**Mobile fume extractor cabinet for laser cutters**

**Who needs it, and why**
- Small workshops and schools run laser cutters in rooms with no duct to the outside.
- They need a cabinet on wheels that draws smoke from the cutter through a hose, cleans it and returns the air to the room.

**Performance**
- At least 350 m³/h through clean filters.
- At least 9 kPa of suction with the hose blocked, for long hoses and small nozzles.
- Holds back 99.9% of particles of 0.3 micron, and removes smell.
- No more than 60 dB(A) at 1 m.
- Runs 8 hours a day, 250 days a year.

**Size and mass**
- Floor space up to 480 mm wide and 550 mm deep, with the wheels turned any way, without hose and mains plug.
- Height up to 1,150 mm.
- Up to 95 kg in all. No filter over 15 kg.

**Connections**
- Hose of 75 mm bore.
- 230 V, single phase, from a 10 A socket.
- The cutter can start it and receive a filter alarm.

**Use and safety**
- The user changes filters and empties coarse dust from the front, and can empty the dust without drawing a filter.
- A filter that is in place but not pressed home must be plain to see before starting.
- Only an electrician can open the mains compartment.
- Stands on a 10° slope with its doors shut.
- IEC 61010-1, including a sideways push at the top of a fifth of its weight.

**Business**
- 600 a year.
- Factory cost of about €2,500, and no more than €30,000 of tooling before launch.
- Processes and suppliers are open.

## Design

**Load cases**

The walls are designed for 10 kPa, a little over the 9 kPa asked. A fifth of the 86 kg design mass is a push of 169 N. Duty is 2,000 hours a year.

**Where the air goes**

1. **The blower comes last.** Air enters low at the rear, rises through the filters and reaches the blower on top. A blower before the filters would run in sticky smoke, and any leaking joint would blow smoke into the room. Here a leak draws room air in. The price is a high centre of gravity.

2. **The filters stand in one column.** Each is 354 x 296 mm. Side by side they would be 592 mm wide, and end to end 708 mm deep; both exceed the floor space.

3. **There are two cassettes.** An F9 pack of 12 m² takes most of the dust. The second box holds an H14 pack under 6.8 kg of carbon. They weigh an estimated 6.7 and 13.4 kg; joined, they would pass 20 kg. A third box for the carbon would need another door and clamp, and about 91 mm more height, which leaves only 18 mm under the limit.

4. **Coarse dust falls out first.** Two sloped guides lead it into a drawer below the filters, which comes out alone.

**Getting 10 kPa from a small wheel**

5. **A 150 mm wheel turns at 16,500 rpm.** Its blade tips, at 74 mm radius, run at 128 m/s. Rotation alone gives ½ x 1.2 x 128² = 9.8 kPa. An induction motor at 2,900 rpm would need a wheel 843 mm across. A brushed vacuum motor is small enough, but its brushes last around 1,000 hours, half a year here. So the motor is brushless: 1,100 W at 1,728 rad/s gives 0.64 N m. Backward-curved blades limit the power at high flow.

**A box that holds suction**

6. **Walls are 2 mm DC01.** The lower side wall, taken as a clamped plate of 390 mm, sees 0.31 x 0.01 x 390² / 2² = 118 MPa. In 1.5 mm sheet it would be 210 MPa, and this soft steel may yield from 140 MPa.

7. **Three welded modules are stacked.** One tall shell would save two joints, but its floors and filter collars would lie deep inside, out of easy reach of a torch. Each joint has eight M5 screws, and 1 mm washers that set the squeeze of a 1.5 mm foam tape. The top module can be wired on the bench.

**Pressing a filter home by hand**

8. **A lever lifts each filter against its collar.** Two eccentrics with 4 mm throw raise a cradle by 7.9 mm and squeeze the 8 mm gasket by 3 mm. Lowered, the gasket clears the collar by 4.9 mm, so it doesn't scrape as the box slides in. Screws would need a tool and could be tightened unevenly. The design force of 480 N at 4 mm is 1.9 N m before friction, or 21 N at the knob, 90 mm out. The eccentrics rest 8° past centre, so the load holds them.

9. **The door checks the lever.** A curved fence on each filter door meets the knob once the lever is 22° from locked, and the door can't shut. A tab on the cassette stops an upside-down filter short, in the lever's way.

10. **Keys separate user and electrician.** The filter doors take a triangular key, and the top door a double-bit key.

**Quiet air and a cool driver**

11. **The exhaust turns inside a lined bay.** At an estimated 420 m³/h, air leaves the 73 mm bore tail pipe at up to 0.117 / 0.00419 = 28 m/s. It meets foam faced with fleece, behind a perforated plate 33 mm from the mouth; bare foam would fray there. It then crosses the bay and leaves under a rear hood that opens downward.

12. **The motor driver is cooled through the partition.** Its 80 W pass into a finned sink in the blower bay, where three 12 mm jets from the plenum blow along the fins. A fan in the electrics compartment would add a wearing part and openings for dust.

**Standing and rolling**

13. **Four castors stand under the body.** Each is rated 50 kg; on an uneven floor two diagonal wheels may carry the whole cabinet, about 43 kg each. All four have brakes. Passing the push test on castors alone would take a track of about 458 mm. With pedals that reach 64.4 mm from the swivel, that makes 587 mm, far over the width allowed. The track is 292 mm, which puts the 60 mm castor plates close to the edges of the 360 mm body.

14. **Four outriggers catch a push.** Each is welded under the base, beside a castor plate. One leg reaches 239 mm sideways from the cabinet's middle, the other 256 mm to the front or rear, and their ends are bent down to 3 mm above the floor. Once the cabinet has leaned onto them, they must stand at least 1,040 / 5 = 208 mm from the centre of gravity. With the castors outward and the centre of gravity 530 mm up, each millimetre of gap takes 530 / (239 - 167) = 7.4 mm of the reach. Two legs carry the weight at 422 x 59 / (40 x 5² / 6) = 149 MPa and bend by 0.3 mm, which leaves 239 - 3.3 x 7.4 = 215 mm. A gap of 5 mm would leave only 200 mm.

**Making 600 a year**

- Shells, doors, filter cases and covers: laser cut and folded, with inside radii mostly of one thickness. No press tools are needed.
- Floors, base and joint flanges: laser-cut S235, 3, 6 and 5 mm. The base gives M6 castor bolts one diameter of thread.
- Outriggers: 5 mm S355, laser cut and folded, with one shape for all four corners.
- Blower casing: sand-cast A356, drafted 1.5°, machined at nozzle, mouth and seats. A pattern costs far less than a die.
- Wheel: a laser-cut aluminium disc and a milled shroud, nine rolled blades staked between them, a turned hub, balanced as one.
- Clamp cams: moulded acetal, since 2,400 a year repay a small mould.
- Gaskets, linings and potting dams: die cut from foam.
- Filter packs: potted into their cases with polyurethane.

**Bought**

Motor, driver, power supply, filter packs, carbon, castors, latches, touch screen, sensors, mains inlet with fuse and switch, clamp bushes and knobs.

**Order of assembly**

1. Weld and coat the modules.
2. Fit castors, inlet and the lower clamp.
3. Stack the middle module, put its nuts on from below, and fit its clamp.
4. Fit linings, electrics and blower to the top module on the bench, then stack it.
5. Fit the door sensor. Close the rear with frame, hatch and outlet hood.
6. Slide in drawer and filters.
7. Hang the doors from the top down, because their hinge pins are driven in from below.

**Check against the brief**

- Flow of 350 m³/h: to be tested; estimated 420.
- Suction of 9 kPa: to be tested; estimated 10.
- Particles and smell: to be tested. The H14 class covers the particle figure but not the potting round the pack, so every cassette gets a leak test before it is sold.
- 60 dB(A): to be tested.
- Duty: to be tested.
- Floor space: met, 478 x 511 mm of 480 x 550 over outriggers and hood, if a welding jig holds each outrigger's end within 1 mm sideways; the castors and their pedals turn within that. The outlet needs another 150 mm free behind it.
- Height: met, 1,041 of 1,150 mm.
- Mass: met, 86 of 95 kg. Filters: met when new, the heavier an estimated 13.4 of 15 kg. Used, it isn't shown: dust, vapour and damp must not add more than 1.6 kg. A spent cassette must be weighed, and the carbon reduced if it is over.
- Hose: met, for the 75 mm bore the spigot is 74.5 mm outside with a 76 mm bead.
- Mains: met, 4.8 + 0.4 = 5.2 A, plus about 1 A for losses in motor and driver, of 10 A.
- Start signal and alarm: to be tested. Socket and board are there; the firmware isn't written.
- Front service and separate dust drawer: met, the door openings are 314 mm wide, the filters 296 and the drawer 300.
- Unpressed filter: met, its door won't shut until the lever is within 22° of locked, where the gasket is already squeezed by 2.9 mm.
- Electrician's compartment: met by the separate key.
- 10° slope, doors shut: met for tipping, which starts at just over 13° with all castors trailing inward and the centre of gravity an estimated 530 mm up. Facing uphill, the front pair bears only about (0.98 x 162.5 - 0.17 x 530) / 325 = 0.21 of the weight. Brakes there alone would need a friction of 0.17 / 0.21 = 0.8, so the rear castors have brakes too. Whether four hold it is to be tested.
- Push test: not shown with the doors shut, and missed with the filter doors open; IEC 61010-1 asks for both. On castors alone it would tip at 844 x 125 / 1,040 = 101 N with them trailing inward, and outward at 844 x 167 / 1,040 = 136 N, against 169 N. On the outriggers it stands up to 844 x 215 / 1,040 = 174 N. That spares only 7 mm of reach, which an extra millimetre of gap would use up, and the centre of gravity is an estimate, taken to be in the middle. The two filter doors weigh about 5 kg, and their middles swing some 240 mm toward the hinge side. That moves the centre of gravity by 5 x 240 / 86 = 14 mm and leaves 844 x (215 - 14) / 1,040 = 163 N. A gap of 2 mm would give 239 - 2.3 x 7.4 - 14 = 208 mm, with nothing to spare, so a cure has yet to be worked out, with a margin for shut doors too. So has a push to the front with the drawer out. The other tests of IEC 61010-1 are still to be done.
- Cost and tooling: not costed; both need quotes before release. Folded sheet, stock filter packs and a sand casting serve them.

**Weak spots**

- On castors alone it would tip at about 9° with the main filter half out, and at about 5° with both filters and the drawer out. The front outriggers stand 256 - 142 = 114 mm further forward than castors that trail inward; less 15 mm for the lean, that makes about 19° and 15°. Still, draw one filter at a time, with the front castors outward and braked.
- The outriggers' gap must be tried on workshop floors. At a sill or a dip of more than 3 mm they can ground.
- Only the middle door has a sensor, so the blower can run with the lower door open, drawing in room air instead of smoke. That door needs a sensor too. Its lead must pass the middle floor and the blower deck without a leak, and the control board needs another input; both have to be worked out. A missing filter doesn't stop the lever; the pressure sensors must catch it, with firmware.
- The wheel's shroud is estimated at 198 MPa. In 6061-T6, with a yield of 240, it would yield at 10% overspeed and could burst. So it is milled from 7075-T6, which yields at about 460 but would crack finely along laser-cut slots. It still needs overspeed and start-stop tests.
- The heat sink's temperature is still to be measured.

**One door unwatched**

The lower door's sensor isn't yet in the model that follows, nor is a cure for the push test. Both hold up its release.

design.py (build123d, millimetres) builds the pieces and their assembly, and ends with product, the parts list, where each made piece names the folder of its shop programs. Its other words: bodies: what moves as one, the first standing still; joins: how the copies of a body hold; joints: a tree, each at 0 in the pose drawn; stops: copies that meet at the end of a range; loops: pins that close a linkage; followers: pushed along until they touch; rolls: how it runs on the floor; order: each copy with the way it comes from, and how far; show: about six seconds of the product at work; along: threaded on before the wire is fixed; yearly: how many are made in a year; spec: the ratings, loads, sizes and flows of such a product; drives: what moves each axis; tools: tool points with their payload; harnesses: wires and cables with their ends, holds and runs, cut to length. Part 1 of 5:

FILE: design.py
"""Mobile fume extractor: three stacked steel modules on castors. +x is the door side, +y the latch side."""
from functools import cache
from math import cos, degrees, radians, sin, sqrt, tan

from build123d import *


# Sheet; every inside bend radius is one thickness unless it is named
WALL = 2  # shells and doors bear 10 kPa
LIGHT = 1.5
DECK = 3
CORNER_GAP = 0.2  # between the flanges of a pan
CLEAR = {3: 3.4, 4: 4.5, 5: 5.5, 6: 6.6}  # ISO 273 clearance holes
LOOSE = {4: 5}  # clearance holes across a weld or a bend
GLAND_HOLE = {d: d + 0.2 for d in (12, 16, 20)}
CLINCH = {3: (4.2, 6.3, 1.5), 4: (5.4, 7.9, 2)}  # shank, body, height
E_CLIPS, CLIP_GROOVE = {5: (11, 0.7), 6: (12, 0.7)}, 0.75  # DIN 6799: outside and thickness by groove diameter; groove width
TAB_PLAY = 0.2  # of a tab in its slot

# Cabinet
WIDTH, DEPTH = 360, 395
CASTOR_H, LOWER_H, MIDDLE_H, TOP_H = 74, 396, 296, 274
REAR = -205
FRONT, MID_X, SIDE = REAR + DEPTH, REAR + DEPTH / 2, WIDTH / 2
INNER_D, INNER_W, INSIDE = DEPTH - 2 * WALL, WIDTH - 2 * WALL, SIDE - WALL
LOWER_Z = CASTOR_H
MIDDLE_Z = LOWER_Z + LOWER_H
TOP_Z = MIDDLE_Z + MIDDLE_H
HEIGHT = TOP_Z + TOP_H
BASE_T = 6  # gives the castors' bolts one diameter of thread, and keeps the weight low
FLANGE_W, FLANGE_T, FLANGE_HOLE = 22, 5, 6.5  # the flange lies on its shell's cut edge
TAPE_T, TAPE_GAP, JOINT_WASHER = 1.5, 1, 13  # each module stands on washers, which set its foam tape's squeeze
JOINT_SCREWS = [(MID_X + i * (INNER_D - FLANGE_W) / 2, j * (INNER_W - FLANGE_W) / 2) for i in (-1, 0, 1) for j in (-1, 0, 1) if i or j]
JOINT_SCREW_L, JOINT_SCREW_HOLE = 16, 5.2  # welded into the floors, they guide each module onto the one below; their nuts go on through the doors
FLANGE_DROP = TAPE_GAP + FLANGE_T

# Doors; heights count from the foot of each module
DOOR_GAP, DOOR_DEPTH, DOOR_FOOT, DOOR_LIFT, DOOR_SWING = 3, 17, 1, 5, 110
DOOR_FACE = FRONT + DOOR_GAP + DOOR_DEPTH
TOE_W, TOE_GAP = 30, 0.5  # two toes on each door's rim bear the suction, and spare gasket and sensor
NOSE_Z = 197  # lower edge of the roof's overhang
LEVELS = {"lower": LOWER_Z, "middle": MIDDLE_Z, "top": TOP_Z}
DOOR_TOPS = {"lower": LOWER_H + DOOR_FOOT - DOOR_LIFT, "middle": MIDDLE_H + DOOR_FOOT - DOOR_LIFT, "top": NOSE_Z - WALL - DOOR_LIFT}
OPENINGS = {"lower": (16, 376), "middle": (20, 276), "top": (20, 174)}
LATCH_HEIGHTS = {"lower": (144, 316), "middle": (148,), "top": (98,)}
OPENING_W, OPENING_R = 314, 12
GASKET_T, GASKET_SQUEEZE, DOOR_GASKET_W = 6, 2, 9
LIP_DEPTH = DOOR_FACE - FRONT - GASKET_T + GASKET_SQUEEZE
PIVOT = (FRONT + 9, -SIDE + 6)
PIN_D, PIN_L, PIN_CHAMFER = 5, 35, 0.6  # driven up through block and knuckle; a lifted door's rim meets its lower block with 7 of the pin still in
THRUST_D, THRUST_T = 7.5, 1
KNUCKLE_W, KNUCKLE_BORE, KNUCKLE_L = 8, 5.3, 10  # square bar, which lies flat on the door's rim for welding
HINGE_Y, HINGE_W, HINGE_T, HINGE_H, HINGE_BOSS, HINGE_HOLES = -166, 15, 10, 22, 3.7, (6, 16)
HINGE_SHELVES = {level: (30, top - 18) for level, top in DOOR_TOPS.items()}
LATCH_Y, LATCH_HEAD, LATCH_D, LATCH_FLATS, LATCH_L = 139, 28, 22, 20, 26
LATCH_SEAT, LATCH_TAIL, LATCH_CAM_T, LATCH_LAP = 34, 43, 3, 6.5
LATCH_HEAD_H, LATCH_SEAL_T, LATCH_SEAL_GAP = 5, 1.5, 1.3  # a black sealing ring lies under the head
SENSOR_AT, SENSOR_HOLE, SENSOR_L, SENSOR_NUT, SENSOR_GAP = (167, 267), 8.5, 58, 3, 1.2  # M8 x 1, shielded against the lip beside it; its two nuts set the gap

# A stay under each door's upper rim ends the swing in a slotted rail, and bears 100 N at the door's edge
STAY_AT, STAY_L, STAY_W, STAY_T, STAY_PLAY = 110, 220, 12, 3, 0.3  # its pin from the hinge; between its eyes
STAY_PIN_D, STAY_PIN_L, STAY_SPIGOT, STAY_CLIP, STAY_FLOAT = 6, 5.9, 5, 5, 1  # one pin is clipped over the rim, the other under the rail
STAY_RAIL_W, STAY_RAIL_END, STAY_RAIL_GAP, STAY_SLOT, STAY_OVERRUN = 14, 11, STAY_FLOAT / 2, 6.6, 2
HINGE_SWING = DOOR_SWING + 6

# Castors
CASTOR_PLATE, CASTOR_PLATE_T, CASTOR_HOLES, WHEELBASE, TRACK = 60, 2.5, 46, 325, 292
WHEEL_D, WHEEL_W, TRAIL, AXLE_D = 52, 22, 21, 6
CROWN_R, CROWN_Z, FORK_W = 18, -8, 31
AXLE_Z = WHEEL_D / 2 - CASTOR_H
PEDAL_PIVOT, PEDAL_SWING, PEDAL_GROOVE = (37, -15), 15, (16, 2)
CASTORS = [(MID_X + i * WHEELBASE / 2, j * TRACK / 2, i) for i in (1, -1) for j in (-1, 1)]  # x, y, way it trails
CASTOR_BOLTS = [(x + i * CASTOR_HOLES / 2, y + j * CASTOR_HOLES / 2) for x, y, _ in CASTORS for i in (-1, 1) for j in (-1, 1)]
OUTRIGGER_T, OUTRIGGER_W, OUTRIGGER_GAP, OUTRIGGER_TURNS = 5, 40, 3, (-90, 0, 180, 90)  # clears the pedals below; width of a leg; gap over the floor
OUTRIGGER_INSET, OUTRIGGER_REACH = CASTOR_PLATE / 2 + 6, 93  # from the swivel, inward to the legs and outward to their ends

# Inlet, dust guides and drawer; heights in the lower module
INLET_Z, INLET_PLATE, INLET_WINDOW = 61, (200, 110), (170, 80)
INLET_NUTS, SEAM_NUTS = ([(y, z) for z in (-48, 48) for y in row] for row in ((-93, -31, 31, 93), (0,)))  # clinched, or welded over the rear seam
INLET_SCREWS = INLET_NUTS + SEAM_NUTS
INLET_GASKET_T, INLET_GAP, INLET_SPACER = 3, 2, 8  # a ring on each screw sets the squeeze
SPIGOT_D, SPIGOT_BEAD, SPIGOT_BORE, SPIGOT_L = 74.5, 76, 71, 42  # takes a 75 hose and its worm clip
SPIGOT_NOSE = [(SPIGOT_D - 1, 0), (SPIGOT_BEAD, 4), (SPIGOT_BEAD, 7), (SPIGOT_D, 9)]  # diameter, and distance from the mouth
DRAWER_L, DRAWER_W, DRAWER_H, DRAWER_Z = 402, 300, 46, 18
DRAWER_X = REAR + WALL + DRAWER_L / 2
NOTCH_TOP, NOTCH_FOOT, NOTCH_Z = 180, 150, 12  # the drawer's rear wall is cut down before the inlet
PULL, PULL_WINDOW = (80, 42, 17), (74, 20)
PULL_Z = DRAWER_H - PULL[1] / 2
RUNNER_L, RUNNER_STEP, RUNNER_LEDGE, RUNNER_PLAY = 384, 12, 20, 2
GUIDE_Z, GUIDE_LEG, GUIDE_REACH, GUIDE_SLOPE, GUIDE_HOLES = 81, 11, 36, 20, [(20, 24), (68, 24)]

# Filters
FILTER_L, FILTER_W, FILTER_X, CASE_T = 354, 296, -14, 1.2
MEDIUM_H, MAIN_H = 192, 205
COLLAR_L, COLLAR_W, COLLAR_H, COLLAR_UPSTAND = 328, 264, 19, 9
COLLAR_LUG, COLLAR_LUG_PITCH = 10, 260  # the floor's collar is pushed up against four lugs
FILTER_GASKET_W, FILTER_GASKET_T, FILTER_SQUEEZE = 16, 8, 3  # the build scatters by 0.8 each way, and by 2.1 at the worst
MEDIUM_Z = MIDDLE_Z - COLLAR_H - FILTER_GASKET_T + FILTER_SQUEEZE - MEDIUM_H
MAIN_Z = TOP_Z - COLLAR_H - FILTER_GASKET_T + FILTER_SQUEEZE - MAIN_H
CASE_LEDGE, CASE_RELIEF = 12, 3  # a return flange carries the filling
CASE_KEY = (100, 9)  # upside down, this tab meets the cradle's stop, and the filter stands in the lever's way
GRILLE_PLAY, POTTING_T = 1.5, 5  # polyurethane between the case and the grilles, and round the packs
CASE_ROOM, GRILLE, PACK = ((FILTER_L - 2 * (CASE_T + gap), FILTER_W - 2 * (CASE_T + gap)) for gap in (0, GRILLE_PLAY, POTTING_T))
MESH_PITCH, MESH_HOLE, MESH_COUNT = 25, 15, (12, 9)  # a coarse diamond mesh
DAM_W, DAM_T, DAM_TIGHT, DAM_SQUEEZE = 12, 3, 0.5, 1  # a ring of closed-cell foam, tight in the case, is the floor of each pour
DAM_WINDOW, DAM_Z = [size + 2 * (DAM_TIGHT - DAM_W) for size in CASE_ROOM], 2 * CASE_T
PLEATS, PLEAT_PITCH, MEDIA_T, PACK_FRAME = 134, 2.5, 0.4, 3  # 12 m2 of F9 and 4 of H14
F9_H, H14_H, PACK_Z = 168, 55, DAM_Z + DAM_T - DAM_SQUEEZE
F9_FRAME_H, H14_FRAME_H = MEDIUM_H - PACK_Z - CASE_T, 66  # the frames keep the steel off the pleats
CARBON_FLOOR_Z = PACK_Z + H14_FRAME_H  # the floor sags 1 under the carbon
FLEECE_T, PAD_T, PAD_SQUEEZE = 2, 10, 2  # the pad holds the carbon down against the air's lift of 0.4 kPa, and catches its dust
CARBON_Z = CARBON_FLOOR_Z + WALL + FLEECE_T
PAD_Z = MAIN_H - WALL - PAD_T
CARBON_TOP = PAD_Z + PAD_SQUEEZE
CARBON_H = CARBON_TOP - CARBON_Z
KERB_W, KERB_R = 6, 3  # stands on the upper dam, and keeps the resin from pad and carbon
KERB_WINDOW = [size - 2 * KERB_W for size in PACK]
HANDLE_L, HANDLE_W, HANDLE_Z, HANDLE_RIVETS, RIVET_HOLE = 124, 27, 102, (-54, 54), 4.3
RIVET_TAIL, RIVET_SEAL = (6, 4), (16, 7)  # across and high; every rivet's tail is buried in polyurethane
HANDLE_FOOT, HANDLE_CRANK, HANDLE_RISE, HANDLE_R = 18, (6, 9), 18, 120

# Filter clamps: two eccentrics on one shaft lift a cradle under the filter's end walls; heights from the filter's underside
CAM_R, CAM_W, CAM_HUB, CAM_HUB_L, THROW, PAST_CENTRE = 21, 10, 18, 15, 4, 8
CAM_BORE, CAM_WALL, CAM_WEB, CAM_RIB, CAM_RIBS, CAM_DRAFT, CAM_FILLET = 12.1, 3, 2.5, 2, 5, 0.75, 0.8
LIFT = 2 * THROW * cos(radians(PAST_CENTRE))
SHAFT_D, BUSH_PLAY, SHAFT_CHAMFER, CROSS_PIN = 12, 0.06, 0.8, 4  # bright bar h9 in E10 bushes
SHAFT_Z = -WALL - CAM_R - LIFT / 2
BEAM_X, BEAM_H, BEAM_W, BEAM_WAIST = 148, 32, 19, 12  # web from the filter's middle; height; flange; flange beside the cam
BEAM_LEDGE, LEDGE_W = FILTER_X - BEAM_X - REAR - WALL, 240
BEAM_TAB = 16  # stands in a slot of the side wall, which sets the gasket's squeeze; welded shut and ground flush
SHAFT_HEIGHTS = {"lower": MEDIUM_Z + SHAFT_Z - LOWER_Z, "middle": MAIN_Z + SHAFT_Z - MIDDLE_Z}
BUSH_D, BUSH_L, BUSH_FLANGE, END_PLAY = 14, 9, 1, 0.5
CAM_X, CAM_PIN_Z = BEAM_X + WALL + BUSH_FLANGE + END_PLAY + CAM_HUB_L + CAM_W, CAM_W + 3.5
CROSS_PIN_X = CAM_X - CAM_PIN_Z
LEVER_X, LEVER_L, LEVER_W, LEVER_T, LEVER_EYE = FILTER_L / 2 + 3, 90, 14, 5, 22
KNOB_D, KNOB_H, KNOB_THREAD, KNOB_SINK = 25, 22.5, 9, 2.24 * 6  # DIN 319 E, on an ISO 10642 M6
FENCE_DEPTH, FENCE_START, FENCE_WRAP = 28, -6, 156  # an arc on the door, which meets the knob unless the clamp is locked
CRADLE_H, CRADLE_STOP_W, CRADLE_WINDOW, CRADLE_PLAY, CRADLE_FLANGE_END = 14, 200, (2 * BEAM_X, 248), 3, 156
RAMP_Y, RAMP_START, RAMP_L, RAMP_SLOPE = (110, 147), FILTER_L / 2 + 4, 19, 22  # two tongues lift a filter that is offered low
THROAT, THROAT_PLAY, THROAT_Z = (146, 165), 1, 4  # a wedge at each side of the opening centres the filter; x of its narrowest stretch
GUIDE_PIN_D, GUIDE_PIN_L, GUIDE_PIN_SPIGOT, GUIDE_PIN_X, GUIDE_PIN_Y, GUIDE_HOLE, PLUG_WELD = 8, 49, 6, 12, 135, 9, 0.5
GUIDE_PINS = [(i * (BEAM_X + GUIDE_PIN_X), j * GUIDE_PIN_Y) for i in (-1, 1) for j in (-1, 1)]
SHAFT_ENDS = (-FILTER_L / 2 - 1, LEVER_X + LEVER_T)
CLIP_Z, CLIP_D = SHAFT_Z - BEAM_H / 2 - CLIP_GROOVE - 1, 6

# Roof and screen; heights in the top module
SLOPE, SLOPE_RUN = 34, 102
CREST_X, SLOPE_L, SLOPE_DROP = DOOR_FACE - SLOPE_RUN, SLOPE_RUN / cos(radians(SLOPE)), SLOPE_RUN * tan(radians(SLOPE))
ON_SLOPE = Plane((CREST_X + SLOPE_RUN / 2, 0, TOP_H - SLOPE_DROP / 2), (0, 1, 0), (sin(radians(SLOPE)), 0, cos(radians(SLOPE))))
SCREEN_Y, SCREEN, SCREEN_GLASS, STANDOFF_L, FASCIA_T, FASCIA_TAPE_T = 61, (72, 64), (78, 69), 8, 1, 0.5
SCREEN_BOARD, SCREEN_GASKET_W, SCREEN_GASKET_T, SCREEN_SQUEEZE = (108, 82), 6, 3, 1  # the screen's frame seals against the roof from below
SCREEN_FRAME_H = STANDOFF_L - WALL - SCREEN_GASKET_T + SCREEN_SQUEEZE
SCREEN_SCREWS = [(i * 49, j * 31) for i in (-1, 1) for j in (-1, 1)]  # knurled, and turned by hand
PARTITION_X = 100
PANEL_X = PARTITION_X + WALL

# Rear frame, hatch and outlet cover, about the middle of the frame
FRAME_Y, FRAME_Z, FRAME_W, FRAME_H, FRAME_LAP, FRAME_EDGE = -12, 141, 318, 254, 15, 7
REAR_OPENING = (FRAME_W - 2 * FRAME_LAP, FRAME_H - 2 * FRAME_LAP)
COVER_W, COVER_DEPTH, COVER_R = 98, 56, 8
COVER_Y, COVER_TOP, COVER_HOLES = (COVER_W - REAR_OPENING[0]) / 2, REAR_OPENING[1] / 2, COVER_W + 2 * (FRAME_LAP - FRAME_EDGE)
OUTER_Y, INNER_Y, ROW_Z = COVER_Y - COVER_HOLES / 2, COVER_Y + COVER_HOLES / 2, FRAME_H / 2 - FRAME_EDGE
RIM_SCREWS = [(i * y, j * ROW_Z) for y, rows in ((OUTER_Y, (-1, 0, 1)), (INNER_Y, (-1, 1))) for i in (1, -1) for j in rows]
COVER_SCREWS = [(y, j * ROW_Z) for y in (OUTER_Y, INNER_Y) for j in (-1, 0, 1)]
FRAME_SCREWS = [at for at in RIM_SCREWS if at not in COVER_SCREWS]
AIR_SLOT_Y, AIR_SLOT = -116, (48, 214)
HATCH_Y, HATCH, WINDOW_Y, HATCH_WINDOW = 36, (208, 216), 49, (154, 188)
HATCH_SCREWS = [(y, z) for y in (-98, -33, 33, 98) for z in (-102, 102)] + [(-98, 0), (98, 0)]
FOOT_Y, FOOT_SCREWS = 91, (-24, 24)  # two screws in the hatch carry its lining's tray
BAFFLE_Y, BAFFLE_SCREWS = -81, (-91, 0, 91)
BAFFLE_FOOT, BAFFLE_DEPTH = (-10, 8), 40  # about its screws

# Blower, about its axis; heights from the underside of the casing
BLOWER_X, BLOWER_Y = -33, -30
MOUNT_D, MOUNT_H, MOUNT_STUD, MOUNT_HOLE, MOUNT_BOSS = 15, 15, 10, 4, 5
GUARD_HOLES, GUARD_WIRE, GUARD_PITCH, GUARD_RINGS = 82.5, 1.6, 8, 5  # wire guard of a 92 fan
MOUNTS = [(i * GUARD_HOLES / 2, j * GUARD_HOLES / 2) for i in (-1, 1) for j in (-1, 1)]
BLOWER_Z = DECK + MOUNT_H + MOUNT_BOSS
SCROLL = [((0, 0), 87), ((0, -7), 94), ((7, -7), 101), ((7, 6), 114)]  # centre and radius of each quarter
TONGUE_X, MOUTH_X, MOUTH_Y = 61, SCROLL[3][0][0] + SCROLL[3][1], 76
CASING_H, CASING_WALL, CAST_FILLET, DRAFT, LID_T = 47, 4, 3, 1.5, 5
NOZZLE_D, NOZZLE_TOP, NOZZLE_FOOT = 70, 9, CASING_WALL + 1  # reaches into the impeller's shroud
EYE_D, NECK_D, NECK_L, INTAKE_D, INTAKE_SEAL_T = 64, 86, 13, 76, 10
BELL_R = (INTAKE_D - EYE_D) / 2
LUG_R, LUG_H, LUG_OUT, LUG_FILLET, LUG_WAYS = 5.5, 9, 3, 2, (70, 156, 228, 298, 0)
LUGS = [(x + (r + LUG_OUT) * cos(radians(a)), y + (r + LUG_OUT) * sin(radians(a))) for ((x, y), r), a in zip(SCROLL, LUG_WAYS)] + [(MOUTH_X + LUG_OUT, 62)]
PLATE_D, PLATE_T, PLATE_PILOT, PILOT_PLAY, LEAD_IN = 168, 4, 100, 0.3, 0.5
PLATE_SCREWS = [(68 * cos(radians(a)), 68 * sin(radians(a))) for a in (-18, 18, 162, 198)]
MOTOR_Z = CASING_H + LID_T + PLATE_T
MOTOR_W, MOTOR_L, MOTOR_FLANGE, MOTOR_FLANGE_T = 60, 108, 98, 5
MOTOR_BOSS, MOTOR_THREAD = (12, 10), 9.5  # across and high; its tapped hole
MOTOR_PILOT, MOTOR_PILOT_H, MOTOR_CIRCLE, MOTOR_SHAFT, MOTOR_SHAFT_L = 70, 2.5, 85, 14, 30  # IEC 71 B14 face, tapped M6, and shaft
MOTOR_SCREWS = [(MOTOR_CIRCLE / 2 * cos(radians(a)), MOTOR_CIRCLE / 2 * sin(radians(a))) for a in range(45, 360, 90)]
LEAD_BOX, LEAD_BOX_AT = (14, 26, 30), (-MOTOR_W / 2 - 7, 8, 82)  # where the motor's two leads come out
KEY, KEY_L, KEY_SEAT, KEY_Z = 5, 16, 3, -16  # DIN 6885
PLENUM_X, PLENUM_Y, PLENUM_TOP = 10, BLOWER_Y + MOUTH_Y + GASKET_T - GASKET_SQUEEZE, 192
PORT, PORT_AT = (52, 42), (BLOWER_X + (TONGUE_X + MOUTH_X) / 2, BLOWER_Z + (NOZZLE_FOOT + CASING_H) / 2)
SILENCER_D, SILENCER_L, SILENCER_AT = 76, 160, (128, 142)

# Closed impeller: at top speed the blower gives 10 kPa with the inlet shut, over 500 m3/h free and 420 through clean filters
BLOWER_RPM = 16500
IMPELLER_D, IMPELLER_T, SHROUD_GAP = 150, 1.5, 1
BLADES, BLADE_H, BLADE_R, BLADE_CENTRE, BLADE_LIE, BLADE_WRAP = 9, 15, 54, 28, 96, 84  # backward curved, 29 degrees in and 18 out, so that no flow overloads the motor
BLADE_TABS, BLADE_TAB = range(-33, 34, 22), 5  # places and width, in degrees of the blade
TAB_PROUD, TAB_SPREAD = 1.6, 0.6
HUB_D, HUB_FLANGE, HUB_FLANGE_T, HUB_FILLET, HUB_NOSE, HUB_PLAY, KEYWAY = 36, 64, 3.5, 2, 1, 0.04, 2.3
HUB_BORE = MOTOR_SHAFT - 0.015  # N6 on j6 centres the wheel as it was balanced; at 160 C it slides on with 0.03 of play
PULLER_THREAD, PULLER_CORE, PULLER_TAPPED, PULLER_DRILLED, DRILL_POINT = 5, 4.2, 12, 15, 118
PULLER_HOLES = [(0, j * 13) for j in (-1, 1)]  # a bridge puller reaches them through the shroud's eye, and draws the wheel off with about 7 kN
HUB_RIVET, HUB_RIVET_HOLE, HUB_RIVET_R = 4, 4.1, 25
HUB_RIVETS = [(HUB_RIVET_R * cos(radians(a)), HUB_RIVET_R * sin(radians(a))) for a in range(30, 360, 60)]
DISC_Z = NOZZLE_TOP + BLADE_H
HUB_L = MOTOR_Z - DISC_Z

# Electrics on the partition, as (y, z) in the top module
DRIVER_AT, DRIVER, DRIVER_BASE_W, DRIVER_STRIP = (-98, 128), (88, 140, 45), 112, (68, 16, 19)
DRIVER_SCREWS = [(i * 50, z) for i in (-1, 1) for z in (-55, 30)]
DRIVER_CLAMPS = {name: ((3 - k) * 9.5, -DRIVER[1] / 2, 12) for k, name in enumerate(("L", "N", "PE", "FG", "U", "V", "W"))}
HALL_SOCKET, CONTROL_SOCKET = (-20, DRIVER[1] / 2, 37), (26, DRIVER[1] / 2, 12)
SUPPLY_AT, SUPPLY, SUPPLY_STEP, SUPPLY_FLOOR, BARRIER_H, SUPPLY_SCREWS = (-12, 192), (51, 78, 28), (14, 15), 6, 8, [(0, -27.5), (0, 27.5)]
SUPPLY_FOOT, SUPPLY_PLATE_SCREWS, SUPPLY_SINK = 18, [(-18, -50), (18, -50)], 2.24 * 3  # it comes out at the front, on its plate
SUPPLY_CLAMPS = {name: ((k - 2) * 7.62, (SUPPLY_STEP[0] - SUPPLY[1]) / 2, SUPPLY_STEP[1]) for k, name in enumerate(("L", "N", "PE", "0V", "24V"))}
MAINS_FILTER_AT, MAINS_FILTER, MAINS_FILTER_SCREWS, TAB_L = (62, 54), (46, 42, 29), [(0, -27), (0, 27)], 8
TAB_ROW, TAB_PITCH, INSULATOR_T = 17, 12, 2
LINE_TABS, LOAD_TABS = ({name: (side * TAB_ROW, (1 - k) * TAB_PITCH) for k, name in enumerate(("L", "N", "PE"))} for side in (1, -1))
RAIL_AT, RAIL_L, RAIL_SCREWS, TERMINAL_W, TERMINAL_H, END_STOP_W = (-8, 72), 58, [(-23, 0), (23, 0)], 5.2, 37, 6
POLES, TERMINAL_ENTRIES = {"L": -TERMINAL_W, "N": 0, "PE": TERMINAL_W}, (-28, -16, 16, 28)
BOARD_AT, BOARD, BOARD_T, BOARD_HOLE, BOARD_R = (94, 135), (120, 72), 1.6, 3.2, 2
BOARD_SCREWS = [(i * (BOARD[0] / 2 - 5), j * (BOARD[1] / 2 - 5)) for i in (-1, 1) for j in (-1, 1)]
GAUGES, GAUGE_W, GAUGE_LEADS = [(40 - 21 * k, -29) for k in range(3)], 12, (16.8, 2.54)  # on the board: across each filter, and the blower's suction
GAUGE_PORT, HIGH_PORT, LOW_PORT = (0, -14, 5), (3, -14, 6.7), (-3, -14, 3.2)
FLOW_GAUGE_AT, FLOW_GAUGE_W, FLOW_GAUGE_H, FLOW_TAP_AT = (-40, -29), 10.7, 13, (84, 82)  # on the board; its tap opens into the plenum
SCREEN_SOCKET = (-30, 0, -BOARD_T - 7)
MOTOR_CABLE, SIGNAL_CABLE, CONTROL_CABLE, SENSOR_CABLE = 7, 5.4, 4.6, 3.5
HOSE_D, HOSE_GRIP, BARB_L, BARB_FOOT = 5, 6, 10, 4
TAP_D, BARB_THREAD = 5, 4.5  # the barbs screw into M5 holes
MOTOR_GLAND_AT, SIGNAL_GLAND_AT, GLAND_H = (-148, 20), (155, 220), 21
HALL_PORT_AT, HALL_PORT_NOSE, HALL_PORT_TAIL = (-118, 240), 11, 10  # IEC 61076-2-101 M12 socket in the partition; the motor's lead plugs in from the blower bay
HALL_PINS = {str(k): place.position for k, place in enumerate(PolarLocations(2.75, 7), 1)}
PANEL_TIES, TIE_H = {"mains": (-48, 22), "board": (45, 224), "control": (-12, 244), "probe": (32, 87), "sensor": (167, 96)}, 4.5
DECK_TIE, ROOF_TIE = (25, -148), (-38, HALL_PORT_AT[0])  # x and y
WALL_TIES = {"socket": ("top", -120, 170), "remote": ("top", 0, 205), "riser": ("middle", 110, 150)}  # module, x and z on its right wall
DECK_EARTHS, DOOR_EARTH_AT, RING_T, WASHER_T, NUT_T, STUD_FOOT = [(158, 128), (160, -125)], (-120, 50), 0.8, 0.8, 3.2, 1
RING_SEATS = [STUD_FOOT, STUD_FOOT + RING_T + WASHER_T + NUT_T]  # each ring has its own washer and nut
MAINS_INLET_AT, MAINS_CUT_OUT, MAINS_SCREWS = (152, 60), (27.5, 47.5), [(-20, 0), (20, 0)]  # IEC 60320 C14, x and z on the right wall
MAINS_DEPTH, MAINS_TABS = 24, {"L": (5, 17.5), "N": (-5, 17.5), "PE": (0, -11.5)}
ROCKER_AT, ROCKER_TILT = (0, 14, 2), 9
REMOTE_AT, REMOTE_CUPS = (160, 186), 13.5  # GX20 socket in the rear wall
REMOTE_PINS = {str(k): place.position for k, place in enumerate(PolarLocations(5.5, 7), 1)}

# The driver's 80 W pass through the partition, which is left bare there and pasted on both faces, into a heat sink in the blower bay.
# Three jets of clean air from the plenum, 7 l/s in all, blow along its fins and keep it within 20 K of the exhaust; heights from the driver's middle
SINK_SPAN, SINK_T, SINK_SCREWS = (-86, DRIVER[1] / 2), 6, [(-46, -78), (46, -78)]
FINS, FIN_H, FIN_ROOT, FIN_TIP = range(-35, 66, 10), 30, 3, 1.8
JET_D, JETS = 12, [(PARTITION_X - SINK_T - FIN_H / 2, DRIVER_AT[1] + z) for z in (-18, 15, 48)]

# Acoustic foam in the blower bay; on roof and right wall it begins well behind the silencer's mouth, where the air has slowed
LINING_T, LARGE_LINING, SIDE_LINING = 10, (280, 215), (95, 80)
LARGE_LINING_X, ROOF_LINING_AT, SIDE_LINING_X, SIDE_LINING_HEIGHTS = -50, (-14, 35), -62, (58, 220)

# The jet of 30 m/s meets one pad, faced with fleece, behind a perforated plate. Its tray covers its edges, and is open only toward the right wall
TRAY, TRAY_GAP, TRAY_LIFT, FACING_T = (146, 180), 1.5, 12, 1  # it passes the hatch's window; from the right wall; from the hatch
TRAY_Y, TRAY_DEPTH = INSIDE - TRAY_GAP, CASE_T + LINING_T + FACING_T
SOCKET_NOTCH, SOCKET_NOTCH_AT, FOAM_SET_BACK = 28, (REMOTE_AT[0] - TRAY_Y, REMOTE_AT[1] - FRAME_Z), 5
PERFORATION_D, PERFORATION_PITCH, PERFORATIONS = 8, 11, (12, 15)
FOOT_L, FOOT_W, FOOT_FLANGE = 72, 30, 15

# Ways through deck and middle floor, as (x, y)
SENSOR_GLAND_AT, PROBE_AT, PROBE_H, RISER_AT, DECK_TAPS = (128, 160), (120, 22), 20, (110, 165), [(110, y) for y in (152, 139, 122, 106)]  # two between the filters, two after them
PASSAGE = (102, 140, 171)  # notch in the joint flanges: from x, to x, out to y

UP, DOWN, FORWARD, BACK, RIGHT, LEFT = (0, 0, 1), (0, 0, -1), (1, 0, 0), (-1, 0, 0), (0, 1, 0), (0, -1, 0)
STANDING, HANGING = (Align.CENTER, Align.CENTER, Align.MIN), (Align.CENTER, Align.CENTER, Align.MAX)


# ---------------------------------------------------------------- shared features

def shifted(points, by):
    return [(u + by[0], v + by[1]) for u, v in points]


def span(u0, u1, v0, v1, mode=Mode.ADD):
    """A rectangle in the open sketch, by its edges."""
    with Locations(((u0 + u1) / 2, (v0 + v1) / 2)):
        Rectangle(abs(u1 - u0), abs(v1 - v0), mode=mode)


def circles(points, d, mode=Mode.ADD):
    """A pattern of circles in the open sketch."""
    with Locations(*points):
        Circle(d / 2, mode=mode)


def folded(path, t, radii=None):
    """The section of a bent sheet. The path runs along one face, with the metal on its left; radii are the inside ones."""
    face = [Vector(p) for p in path]
    normals = [Vector(a.Y - b.Y, b.X - a.X).normalized() for a, b in zip(face, face[1:])]
    mitres = [normals[0], *((a + b) / (1 + a.dot(b)) for a, b in zip(normals, normals[1:])), normals[-1]]
    back = [p + m * t for p, m in zip(face, mitres)]
    with BuildSketch() as section:
        Polygon(*face, *back[::-1], align=None)
        for k, r in enumerate(radii or [t] * (len(path) - 2), 1):
            inner, outer = (back, face) if normals[k - 1].cross(normals[k]).Z > 0 else (face, back)
            fillet(section.vertices().sort_by_distance(inner[k])[0], r)
            fillet(section.vertices().sort_by_distance(outer[k])[0], r + t)
    return section.sketch


def channel(width, height, t, r=None):
    """A U section by its outside sizes, standing on its base."""
    return folded([(-width / 2, height), (-width / 2, 0), (width / 2, 0), (width / 2, height)], t, [r or t] * 2)


def pan(length, width, height, t):
    """A tray with four folded walls; those along x cover the ends of the others."""
    with BuildPart() as tray:
        with BuildSketch(Plane.XZ):
            add(channel(length, height, t))
        extrude(amount=width / 2 - 2 * t, both=True)
        with BuildSketch(Plane.YZ):
            add(channel(width, height, t))
        extrude(amount=length / 2 - 2 * t, both=True)
        with BuildSketch(Plane.XY.offset(2 * t)):
            with GridLocations(0, width - t, 1, 2):
                Rectangle(length, t)
            with GridLocations(length - t, 0, 2, 1):
                Rectangle(t, width - 2 * (t + CORNER_GAP))
        extrude(amount=height - 2 * t)
    return tray.part


def turned(*profile):
    """A piece revolved about z from its (radius, height) corners."""
    with BuildPart() as piece:
        with BuildSketch(Plane.XZ):
            Polygon(*profile, align=None)
        revolve(axis=Axis.Z)
    return piece.part


def ring(bore, outside, t):
    with BuildPart() as piece:
        Cylinder(outside / 2, t, align=STANDING)
        Hole(bore / 2)
    return piece.part


def pad(length, width, t, r=3):
    with BuildPart() as piece:
        with BuildSketch():
            RectangleRounded(length, width, r)
        extrude(amount=t)
    return piece.part


def loop(length, width, r, band, t, holes=(), d=0):
    """A flat frame by its inside sizes and the width of its band."""
    with BuildPart() as piece:
        with BuildSketch():
            RectangleRounded(length + 2 * band, width + 2 * band, r + band if not holes else WALL)
            RectangleRounded(length, width, r, mode=Mode.SUBTRACT)
            if holes:
                circles(holes, d, Mode.SUBTRACT)
        extrude(amount=t)
    return piece.part


# ---------------------------------------------------------------- modules

def hinge_holes(level):
    return [(HINGE_Y, shelf - z) for shelf in HINGE_SHELVES[level] for z in HINGE_HOLES]


def half_shell(level, height, side):
    """One side wall with half of the rear wall and half of the door frame; the seams are welded and ground"""
    sill, head = OPENINGS[level]
    with BuildPart() as shell:
        with BuildSketch():
            add(folded([(FRONT, 0), (FRONT, side * SIDE), (REAR, side * SIDE), (REAR, 0)][::side], WALL))
        extrude(amount=height)
        with BuildSketch(Plane.YZ.offset(FRONT)):
            with Locations((0, (sill + head) / 2)):
                RectangleRounded(OPENING_W + 2 * LIGHT, head - sill + 2 * LIGHT, OPENING_R + LIGHT)
            circles(hinge_holes(level), CLINCH[4][0])
        extrude(amount=-WALL, mode=Mode.SUBTRACT)
        if level in SHAFT_HEIGHTS:
            with BuildSketch(Plane.XZ):  # slots for the clamp beams
                with Locations((FILTER_X, SHAFT_HEIGHTS[level])), GridLocations(2 * BEAM_X + WALL, 0, 2, 1):
                    Rectangle(WALL + TAB_PLAY, BEAM_TAB + TAB_PLAY)
            extrude(amount=SIDE, both=True, mode=Mode.SUBTRACT)
    return shell.part


def lower_shell(side):
    with BuildPart() as shell:
        add(half_shell("lower", LOWER_H - FLANGE_DROP, side))
        with BuildSketch(Plane.YZ.offset(REAR)):
            with Locations((0, INLET_Z)):
                RectangleRounded(*INLET_WINDOW, 4)
                circles(INLET_SCREWS, CLINCH[4][0])
        extrude(amount=WALL, mode=Mode.SUBTRACT)
    return shell.part


def make_lower_shell_left():
    return lower_shell(-1)


def make_lower_shell_right():
    return lower_shell(1)


def make_middle_shell_left():
    return half_shell("middle", MIDDLE_H - FLANGE_DROP, -1)


def make_middle_shell_right():
    with BuildPart() as shell:
        add(half_shell("middle", MIDDLE_H - FLANGE_DROP, 1))
        with BuildSketch(Plane.YZ.offset(FRONT)):
            circles([SENSOR_AT], SENSOR_HOLE)
        extrude(amount=-WALL, mode=Mode.SUBTRACT)
    return shell.part


def top_shell(side):
    with BuildPart() as shell:
        add(half_shell("top", TOP_H, side))
        with BuildSketch(Plane.XZ):  # the door frame ends under the soffit
            span(CREST_X - 10, FRONT, NOSE_Z, TOP_H)
            span(FRONT - 2.5 * WALL, FRONT, NOSE_Z - WALL, NOSE_Z)
        extrude(amount=SIDE, both=True, mode=Mode.SUBTRACT)
        with BuildSketch(Plane.XZ.offset(-side * (SIDE - WALL / 2))) as cheek:  # follows the slope out over the door
            crest, nose = (CREST_X, TOP_H), (DOOR_FACE, TOP_H - SLOPE_DROP)
            Polygon((CREST_X - 10, NOSE_Z), (DOOR_FACE, NOSE_Z), nose, crest, (CREST_X - 10, TOP_H), align=None)
            fillet([cheek.vertices().sort_by_distance(Vector(p))[0] for p in (crest, nose)], 2 * WALL)
        extrude(amount=WALL / 2, both=True)
        with BuildSketch(Plane.YZ.offset(REAR)):
            with Locations((FRAME_Y, FRAME_Z)):
                RectangleRounded(*REAR_OPENING, 4)
                circles(RIM_SCREWS, CLINCH[4][0])
            circles([REMOTE_AT], GLAND_HOLE[20])
        extrude(amount=WALL, mode=Mode.SUBTRACT)
    return shell.part


def make_top_shell_left():
    return top_shell(-1)


def make_top_shell_right():
    with BuildPart() as shell:
        add(top_shell(1))
        with BuildSketch(Plane.XZ.offset(-SIDE)):
            with Locations(MAINS_INLET_AT):
                RectangleRounded(*MAINS_CUT_OUT, 2)
                circles(MAINS_SCREWS, CLINCH[3][0])
        extrude(amount=WALL, mode=Mode.SUBTRACT)
    return shell.part


def floor_plate(*patterns, t=DECK):
    """A plate that fills a module, with patterns of (places, diameter)."""
    with BuildPart() as plate:
        with BuildSketch():
            with Locations((MID_X, 0)):
                RectangleRounded(INNER_D, INNER_W, WALL)
            for points, d in patterns:
                circles(points, d, Mode.SUBTRACT)
        extrude(amount=t)
    return plate.part


def make_base_plate():
    return floor_plate((CASTOR_BOLTS, 6), t=BASE_T)  # tapped M6


def make_middle_floor():
    with BuildPart() as floor:
        add(floor_plate((JOINT_SCREWS, JOINT_SCREW_HOLE), ([RISER_AT], TAP_D)))
        with BuildSketch():
            with Locations((FILTER_X, 0)):
                RectangleRounded(COLLAR_L, COLLAR_W, 2 * WALL)
                with GridLocations(COLLAR_LUG_PITCH, COLLAR_W, 2, 2):
                    Rectangle(COLLAR_LUG, 2 * WALL, mode=Mode.SUBTRACT)
        extrude(amount=DECK, mode=Mode.SUBTRACT)
    return floor.part


def make_blower_deck():
    axis = (BLOWER_X, BLOWER_Y)
    return floor_plate((JOINT_SCREWS, JOINT_SCREW_HOLE), ([axis], INTAKE_D), (shifted(MOUNTS, axis), CLEAR[4]),
                       ([RISER_AT, *DECK_TAPS], TAP_D), ([SENSOR_GLAND_AT, PROBE_AT], GLAND_HOLE[12]))


def joint_ring(t, hole, over=0):
    with BuildSketch() as window:
        Rectangle(INNER_D - 2 * FLANGE_W, INNER_W - 2 * FLANGE_W)
        span(PASSAGE[0] - MID_X, PASSAGE[1] - MID_X, 0, PASSAGE[2])
        fillet(window.vertices(), 5)
    with BuildPart() as piece:
        with BuildSketch():
            RectangleRounded(INNER_D + 2 * over, INNER_W + 2 * over, WALL + over)
            add(window.sketch, mode=Mode.SUBTRACT)
            circles(shifted(JOINT_SCREWS, (-MID_X, 0)), hole, Mode.SUBTRACT)
        extrude(amount=t)
    return piece.part


def make_joint_flange():
    return joint_ring(FLANGE_T, FLANGE_HOLE, WALL)


def make_joint_tape():
    return joint_ring(TAPE_T, JOINT_WASHER)


def half_collar(height):
    """Half of the knife edge that a filter's gasket is pressed against."""
    with BuildPart() as collar:
        with BuildSketch():
            with Locations((0, -COLLAR_W / 2)):
                add(channel(COLLAR_L, COLLAR_W / 2, WALL))
        extrude(amount=height)
    return collar.part


def make_floor_collar():
    with BuildPart() as collar:
        add(half_collar(COLLAR_H + COLLAR_UPSTAND))
        with Locations((0, -COLLAR_W / 2, COLLAR_H)), GridLocations(COLLAR_LUG_PITCH, 0, 2, 1):
            Box(COLLAR_LUG + TAB_PLAY, 2 * WALL, COLLAR_UPSTAND, align=STANDING, mode=Mode.SUBTRACT)
    return collar.part


def make_deck_collar():
    return half_collar(COLLAR_H)


def half_lip(level):
    """Half of the rim round a door opening, which presses into the door's gasket."""
    sill, head = OPENINGS[level]
    leg = (head - sill) / 2 + LIGHT
    with BuildPart() as lip:
        with BuildSketch():
            with Locations((0, -leg)):
                add(channel(OPENING_W + 2 * LIGHT, leg, LIGHT, OPENING_R))
        extrude(amount=LIP_DEPTH)
    return lip.part


def make_lower_lip():
    return half_lip("lower")


def make_middle_lip():
    return half_lip("middle")


def make_top_lip():
    return half_lip("top")


def make_roof():
    with BuildPart() as roof:
        with BuildSketch(Plane.XZ):
            add(folded([(DOOR_FACE, NOSE_Z), (DOOR_FACE, TOP_H - SLOPE_DROP), (CREST_X, TOP_H), (REAR + WALL, TOP_H)], WALL))
        extrude(amount=INSIDE, both=True)
        fillet(roof.edges().filter_by(Axis.Z).group_by(Axis.X)[0], WALL)
        with BuildSketch(ON_SLOPE):
            with Locations((SCREEN_Y, 0)):
                RectangleRounded(SCREEN_GLASS[0] + 1, SCREEN_GLASS[1] + 1, 1)
                circles(SCREEN_SCREWS, CLINCH[3][0])
        extrude(amount=2 * WALL, both=True, mode=Mode.SUBTRACT)
    return roof.part


def make_soffit():
    with BuildPart() as soffit:
        with BuildSketch():
            span(FRONT - 2.5 * WALL, DOOR_FACE, -SIDE, SIDE)
        extrude(amount=WALL)
    return soffit.part


def fascia_layer(inset, t):
    with BuildPart() as layer:
        with BuildSketch():
            RectangleRounded(WIDTH - 1 - 2 * inset, round(SLOPE_L) - 2 - 2 * inset, 2)
            with Locations((SCREEN_Y, 0)):
                RectangleRounded(*(size + 2 * inset for size in SCREEN), 1 + inset, mode=Mode.SUBTRACT)
        extrude(amount=t)
    return layer.part


def make_fascia():
    return fascia_layer(0, FASCIA_T)


def make_fascia_tape():
    """Double-sided foam, which lets the fascia expand on the steel"""
    return fascia_layer(1, FASCIA_TAPE_T)


PANEL_SCREWS = shifted(SUPPLY_PLATE_SCREWS, SUPPLY_AT) + shifted(MAINS_FILTER_SCREWS, MAINS_FILTER_AT) + shifted(RAIL_SCREWS, RAIL_AT)


def make_partition():
    with BuildPart() as partition:
        with BuildSketch():
            span(-INSIDE, INSIDE, DECK, TOP_H - WALL)
            circles(PANEL_SCREWS, CLINCH[4][0], Mode.SUBTRACT)
            circles(shifted(BOARD_SCREWS, BOARD_AT), CLINCH[3][0], Mode.SUBTRACT)
            circles(shifted(DRIVER_SCREWS + SINK_SCREWS, DRIVER_AT), CLEAR[4], Mode.SUBTRACT)
            circles([MOTOR_GLAND_AT, HALL_PORT_AT], GLAND_HOLE[16], Mode.SUBTRACT)
            circles([SIGNAL_GLAND_AT], GLAND_HOLE[12], Mode.SUBTRACT)
            circles([FLOW_TAP_AT], TAP_D, Mode.SUBTRACT)
        extrude(amount=WALL)
    return partition.part


def make_plenum():
    """Takes the blower's air and turns it into the silencer; deck, partition and right wall close it."""
    with BuildPart() as plenum:
        with BuildSketch(Plane.XY.offset(DECK)):
            add(folded([(PLENUM_X, INSIDE), (PLENUM_X, PLENUM_Y), (PARTITION_X, PLENUM_Y)], LIGHT))
        extrude(amount=PLENUM_TOP - DECK - 2 * LIGHT)
        with BuildSketch(Plane.XZ.offset(-INSIDE)):
            add(folded([(PARTITION_X, PLENUM_TOP), (PLENUM_X, PLENUM_TOP), (PLENUM_X, DECK)], LIGHT))
        extrude(amount=INSIDE - PLENUM_Y - 2 * LIGHT)
        with BuildSketch(Plane.YZ.offset(PARTITION_X)):  # top and side meet in a welded corner
            span(PLENUM_Y, INSIDE, PLENUM_TOP - LIGHT, PLENUM_TOP)
            span(PLENUM_Y, PLENUM_Y + LIGHT, DECK, PLENUM_TOP - LIGHT - CORNER_GAP)
        extrude(amount=PLENUM_X + 2 * LIGHT - PARTITION_X)
        with BuildSketch(Plane.XZ.offset(-PLENUM_Y)):
            with Locations(PORT_AT):
                RectangleRounded(*PORT, 2)
            circles(JETS, JET_D)
        extrude(amount=-LIGHT, mode=Mode.SUBTRACT)
        with BuildSketch(Plane.YZ.offset(PLENUM_X)):
            circles([SILENCER_AT], SILENCER_D + 0.2)
        extrude(amount=LIGHT, mode=Mode.SUBTRACT)
    return plenum.part


def make_silencer_tube():
    return ring(SILENCER_D - 2 * LIGHT, SILENCER_D, SILENCER_L)  # a plain tail pipe on the plenum; the faced pad before its mouth and the bay's linings absorb the sound


def make_large_lining():
    return pad(*LARGE_LINING, LINING_T)


def make_side_lining():
    return pad(*SIDE_LINING, LINING_T)


def socket_notch(set_back=0):
    """Room for the remote socket's tails, open toward the right wall."""
    (u, v), half = SOCKET_NOTCH_AT, SOCKET_NOTCH / 2 + set_back
    with BuildSketch() as notch:
        span(u - half, TRAY_GAP, v - half, v + half)
        fillet(notch.vertices().group_by(Axis.X)[0], half - 1)
    return notch.sketch


def tray_layer(t, inset=0, proud=0, set_back=0):
    """A flat piece on or in the tray, whose open end lies on x = 0."""
    length, height = TRAY
    with BuildPart() as layer:
        with BuildSketch() as outline:
            span(inset - length, proud, inset - height / 2, height / 2 - inset)
            add(socket_notch(set_back), mode=Mode.SUBTRACT)
            corners = outline.vertices().group_by(Axis.X)
            fillet(corners[0] + corners[-1], 1)
        extrude(amount=t)
    return layer.part


def make_hatch_lining():
    return tray_layer(LINING_T, 2 * CASE_T, TRAY_GAP, FOAM_SET_BACK)


def make_lining_facing():
    return tray_layer(FACING_T, 2 * CASE_T, TRAY_GAP, FOAM_SET_BACK)


def make_lining_grille():
    with BuildPart() as grille:
        add(tray_layer(CASE_T))
        with BuildSketch():
            plain = socket_notch(FOAM_SET_BACK + PERFORATION_D / 2).face()  # no hole lays the foam's edge bare
            grid = [place.position - (TRAY[0] / 2, 0) for place in GridLocations(PERFORATION_PITCH, PERFORATION_PITCH, *PERFORATIONS)]
            circles([at for at in grid if not plain.is_inside(at)], PERFORATION_D)
        extrude(amount=CASE_T, mode=Mode.SUBTRACT)
    return grille.part


def make_lining_tray():
    with BuildPart() as tray:
        add(pan(2 * TRAY[0], TRAY[1], TRAY_DEPTH, CASE_T))
        split(bisect_by=Plane.YZ, keep=Keep.BOTTOM)
        extrude(socket_notch(), CASE_T, mode=Mode.SUBTRACT)
    return tray.part


def make_tray_foot():
    """A hat section; its crown lies on the hatch, z = 0."""
    half = [(FOOT_W / 2, 0), (FOOT_W / 2, TRAY_LIFT - CASE_T), (FOOT_W / 2 + FOOT_FLANGE, TRAY_LIFT - CASE_T)]
    with BuildPart() as foot:
        with BuildSketch(Plane.XZ):
            add(folded([*((-u, v) for u, v in half[::-1]), *half], CASE_T))
        extrude(amount=FOOT_L / 2, both=True)
        with Locations(*[(0, z) for z in FOOT_SCREWS]):
            Hole(CLINCH[4][0] / 2)
    return foot.part

# ---------------------------------------------------------------- rear of the top module

def make_rear_frame():
    with BuildPart() as frame:
        with BuildSketch():
            RectangleRounded(FRAME_W, FRAME_H, 2)
            for y, size in ((AIR_SLOT_Y, AIR_SLOT), (WINDOW_Y, HATCH_WINDOW)):
                with Locations((y, 0)):
                    RectangleRounded(*size, 3, mode=Mode.SUBTRACT)
            circles([*shifted(HATCH_SCREWS, (HATCH_Y, 0)), (INNER_Y, 0)], CLINCH[4][0], Mode.SUBTRACT)
            circles(RIM_SCREWS, LOOSE[4], Mode.SUBTRACT)
            circles([(BAFFLE_Y, z) for z in BAFFLE_SCREWS], CLEAR[4], Mode.SUBTRACT)
        extrude(amount=-WALL)
    return frame.part


def make_service_hatch():
    with BuildPart() as hatch:
        with BuildSketch() as outline:
            Rectangle(*HATCH)
            with Locations((INNER_Y - HATCH_Y, 0)):  # two ears lie under the outlet cover's flange
                Rectangle(2 * FRAME_EDGE, FRAME_H)
            fillet(outline.vertices(), 2)
            circles(HATCH_SCREWS + [(FOOT_Y - HATCH_Y, z) for z in FOOT_SCREWS], CLEAR[4], Mode.SUBTRACT)
            circles([(y - HATCH_Y, z) for y, z in COVER_SCREWS if y == INNER_Y], LOOSE[4], Mode.SUBTRACT)
        extrude(amount=-LIGHT)
    return hatch.part


def make_sound_baffle():
    """Screens the air slot from the silencer's mouth."""
    heel, toe = BAFFLE_FOOT
    with BuildPart() as baffle:
        with BuildSketch(Plane.XZ):
            add(folded([(heel, BAFFLE_DEPTH), (heel, 0), (toe, 0)], LIGHT))
        extrude(amount=AIR_SLOT[1] / 2, both=True)
        with Locations(*[(0, z) for z in BAFFLE_SCREWS]):
            Hole(CLINCH[4][0] / 2)
    return baffle.part


def make_outlet_cover():
    """A hood over the air slot that lets the air out downward. Two flanges lie on the frame, z = 0, and the inner one on the hatch."""
    half, edge, foot = COVER_W / 2, COVER_W / 2 + FRAME_LAP, -FRAME_H / 2
    bend, shoulder = 2 * LIGHT, COVER_TOP - COVER_R - 2 * LIGHT
    with BuildPart() as cover:
        with BuildSketch(Plane.XZ.offset(-foot)):
            add(folded([(-edge, -LIGHT), (-half, -LIGHT), (-half, -COVER_DEPTH), (half, -COVER_DEPTH), (half, -2 * LIGHT), (edge, -2 * LIGHT)], LIGHT))
        extrude(amount=-FRAME_H)
        with BuildSketch(Plane.YZ) as cheek:  # the side walls end with the top and close its corners
            span(shoulder, COVER_TOP, -COVER_DEPTH, 0)
            fillet(cheek.vertices().sort_by_distance((COVER_TOP, -COVER_DEPTH))[0], COVER_R)
            span(shoulder, COVER_TOP, -COVER_DEPTH, bend - COVER_DEPTH, Mode.SUBTRACT)
            kept = cheek.face()
            span(shoulder, FRAME_H / 2, -COVER_DEPTH, 0)
            add(kept, mode=Mode.SUBTRACT)
        extrude(amount=half + LIGHT, both=True, mode=Mode.SUBTRACT)
        with BuildSketch(Plane.XY.offset(-COVER_DEPTH)):  # a neck between the bend reliefs
            span(bend - half, half - bend, shoulder, shoulder + LIGHT)
        extrude(amount=LIGHT)
        with BuildSketch(Plane.YZ):
            add(folded([(shoulder + LIGHT, -COVER_DEPTH), (COVER_TOP, -COVER_DEPTH), (COVER_TOP, -LIGHT), (FRAME_H / 2, -LIGHT)], LIGHT, [COVER_R - LIGHT, LIGHT]))
        extrude(amount=half - LIGHT - CORNER_GAP, both=True)
        corners = cover.edges().filter_by(Axis.Z).group_by(Axis.X)
        fillet(corners[0] + corners[-1], 2)
        with Locations(*shifted(COVER_SCREWS, (-COVER_Y, 0))):
            Hole(LOOSE[4] / 2)
    return cover.part


# ---------------------------------------------------------------- doors, hinges and latches

def door(level):
    """A folded pan. x runs across the cabinet, y up from the module's foot; the face lies on z = 0."""
    top = DOOR_TOPS[level]
    with BuildPart() as leaf:
        with Locations(Location((0, (DOOR_FOOT + top) / 2, 0), (0, 180, 0))):
            add(pan(WIDTH, top - DOOR_FOOT, DOOR_DEPTH, WALL))
        with BuildSketch(Plane.XY.offset(-DOOR_DEPTH)):  # the rim swings past the hinge blocks
            for shelf in HINGE_SHELVES[level]:
                span(-SIDE, -INSIDE, shelf - HINGE_H - 1, shelf + 1)
        extrude(amount=PIVOT[0] - FRONT - DOOR_GAP, mode=Mode.SUBTRACT)
        with BuildSketch(Plane.XY.offset(-DOOR_DEPTH)):  # toes
            with Locations((LATCH_Y, DOOR_FOOT + WALL / 2), (LATCH_Y, top - WALL / 2)):
                Rectangle(TOE_W, WALL)
        extrude(amount=TOE_GAP - DOOR_GAP)
        with BuildSketch(Plane.XZ.offset(-top)):
            circles([(PIVOT[1] + STAY_AT, PIVOT[0] - DOOR_FACE)], STAY_PIN_D + STAY_PLAY)
        extrude(amount=WALL, mode=Mode.SUBTRACT)
        with BuildSketch(Plane.XZ.offset(-DOOR_FOOT)):  # way in for the hinge pin
            circles([(PIVOT[1], PIVOT[0] - DOOR_FACE)], CLEAR[PIN_D])
        extrude(amount=-WALL, mode=Mode.SUBTRACT)
        with BuildSketch():  # double-D holes for 22 latches
            circles([(LATCH_Y, z) for z in LATCH_HEIGHTS[level]], LATCH_D + 0.2)
            span(LATCH_Y - LATCH_FLATS / 2 - 0.1, LATCH_Y + LATCH_FLATS / 2 + 0.1, 0, top, Mode.INTERSECT)
        extrude(amount=-WALL, mode=Mode.SUBTRACT)
    return leaf.part


def make_lower_door():
    return door("lower")


def make_middle_door():
    return door("middle")


def make_top_door():
    return door("top")


def door_gasket(level):
    sill, head = OPENINGS[level]
    inset = (DOOR_GASKET_W - LIGHT) / 2
    return loop(OPENING_W - 2 * inset, head - sill - 2 * inset, OPENING_R - inset, DOOR_GASKET_W, GASKET_T)


def make_lower_door_gasket():
    return door_gasket("lower")


def make_middle_door_gasket():
    return door_gasket("middle")


def make_top_door_gasket():
    return door_gasket("top")


def hinge_profile():
    """About the pin. The door's rim swings round the boss, and stays short of the slanted flank."""
    back = FRONT - PIVOT[0]
    seat, flank = back + HINGE_T, -back * tan(radians(HINGE_SWING - 90))
    with BuildSketch() as profile:
        Polygon((0, 0), (HINGE_BOSS, 0), (HINGE_BOSS, HINGE_BOSS), (seat, HINGE_BOSS), (seat, HINGE_W), (back, HINGE_W), (back, flank), align=None)
        Circle(HINGE_BOSS)
        fillet(profile.vertices().filter_by_position(Axis.Y, 1, HINGE_W), 0.4)
    return profile.sketch
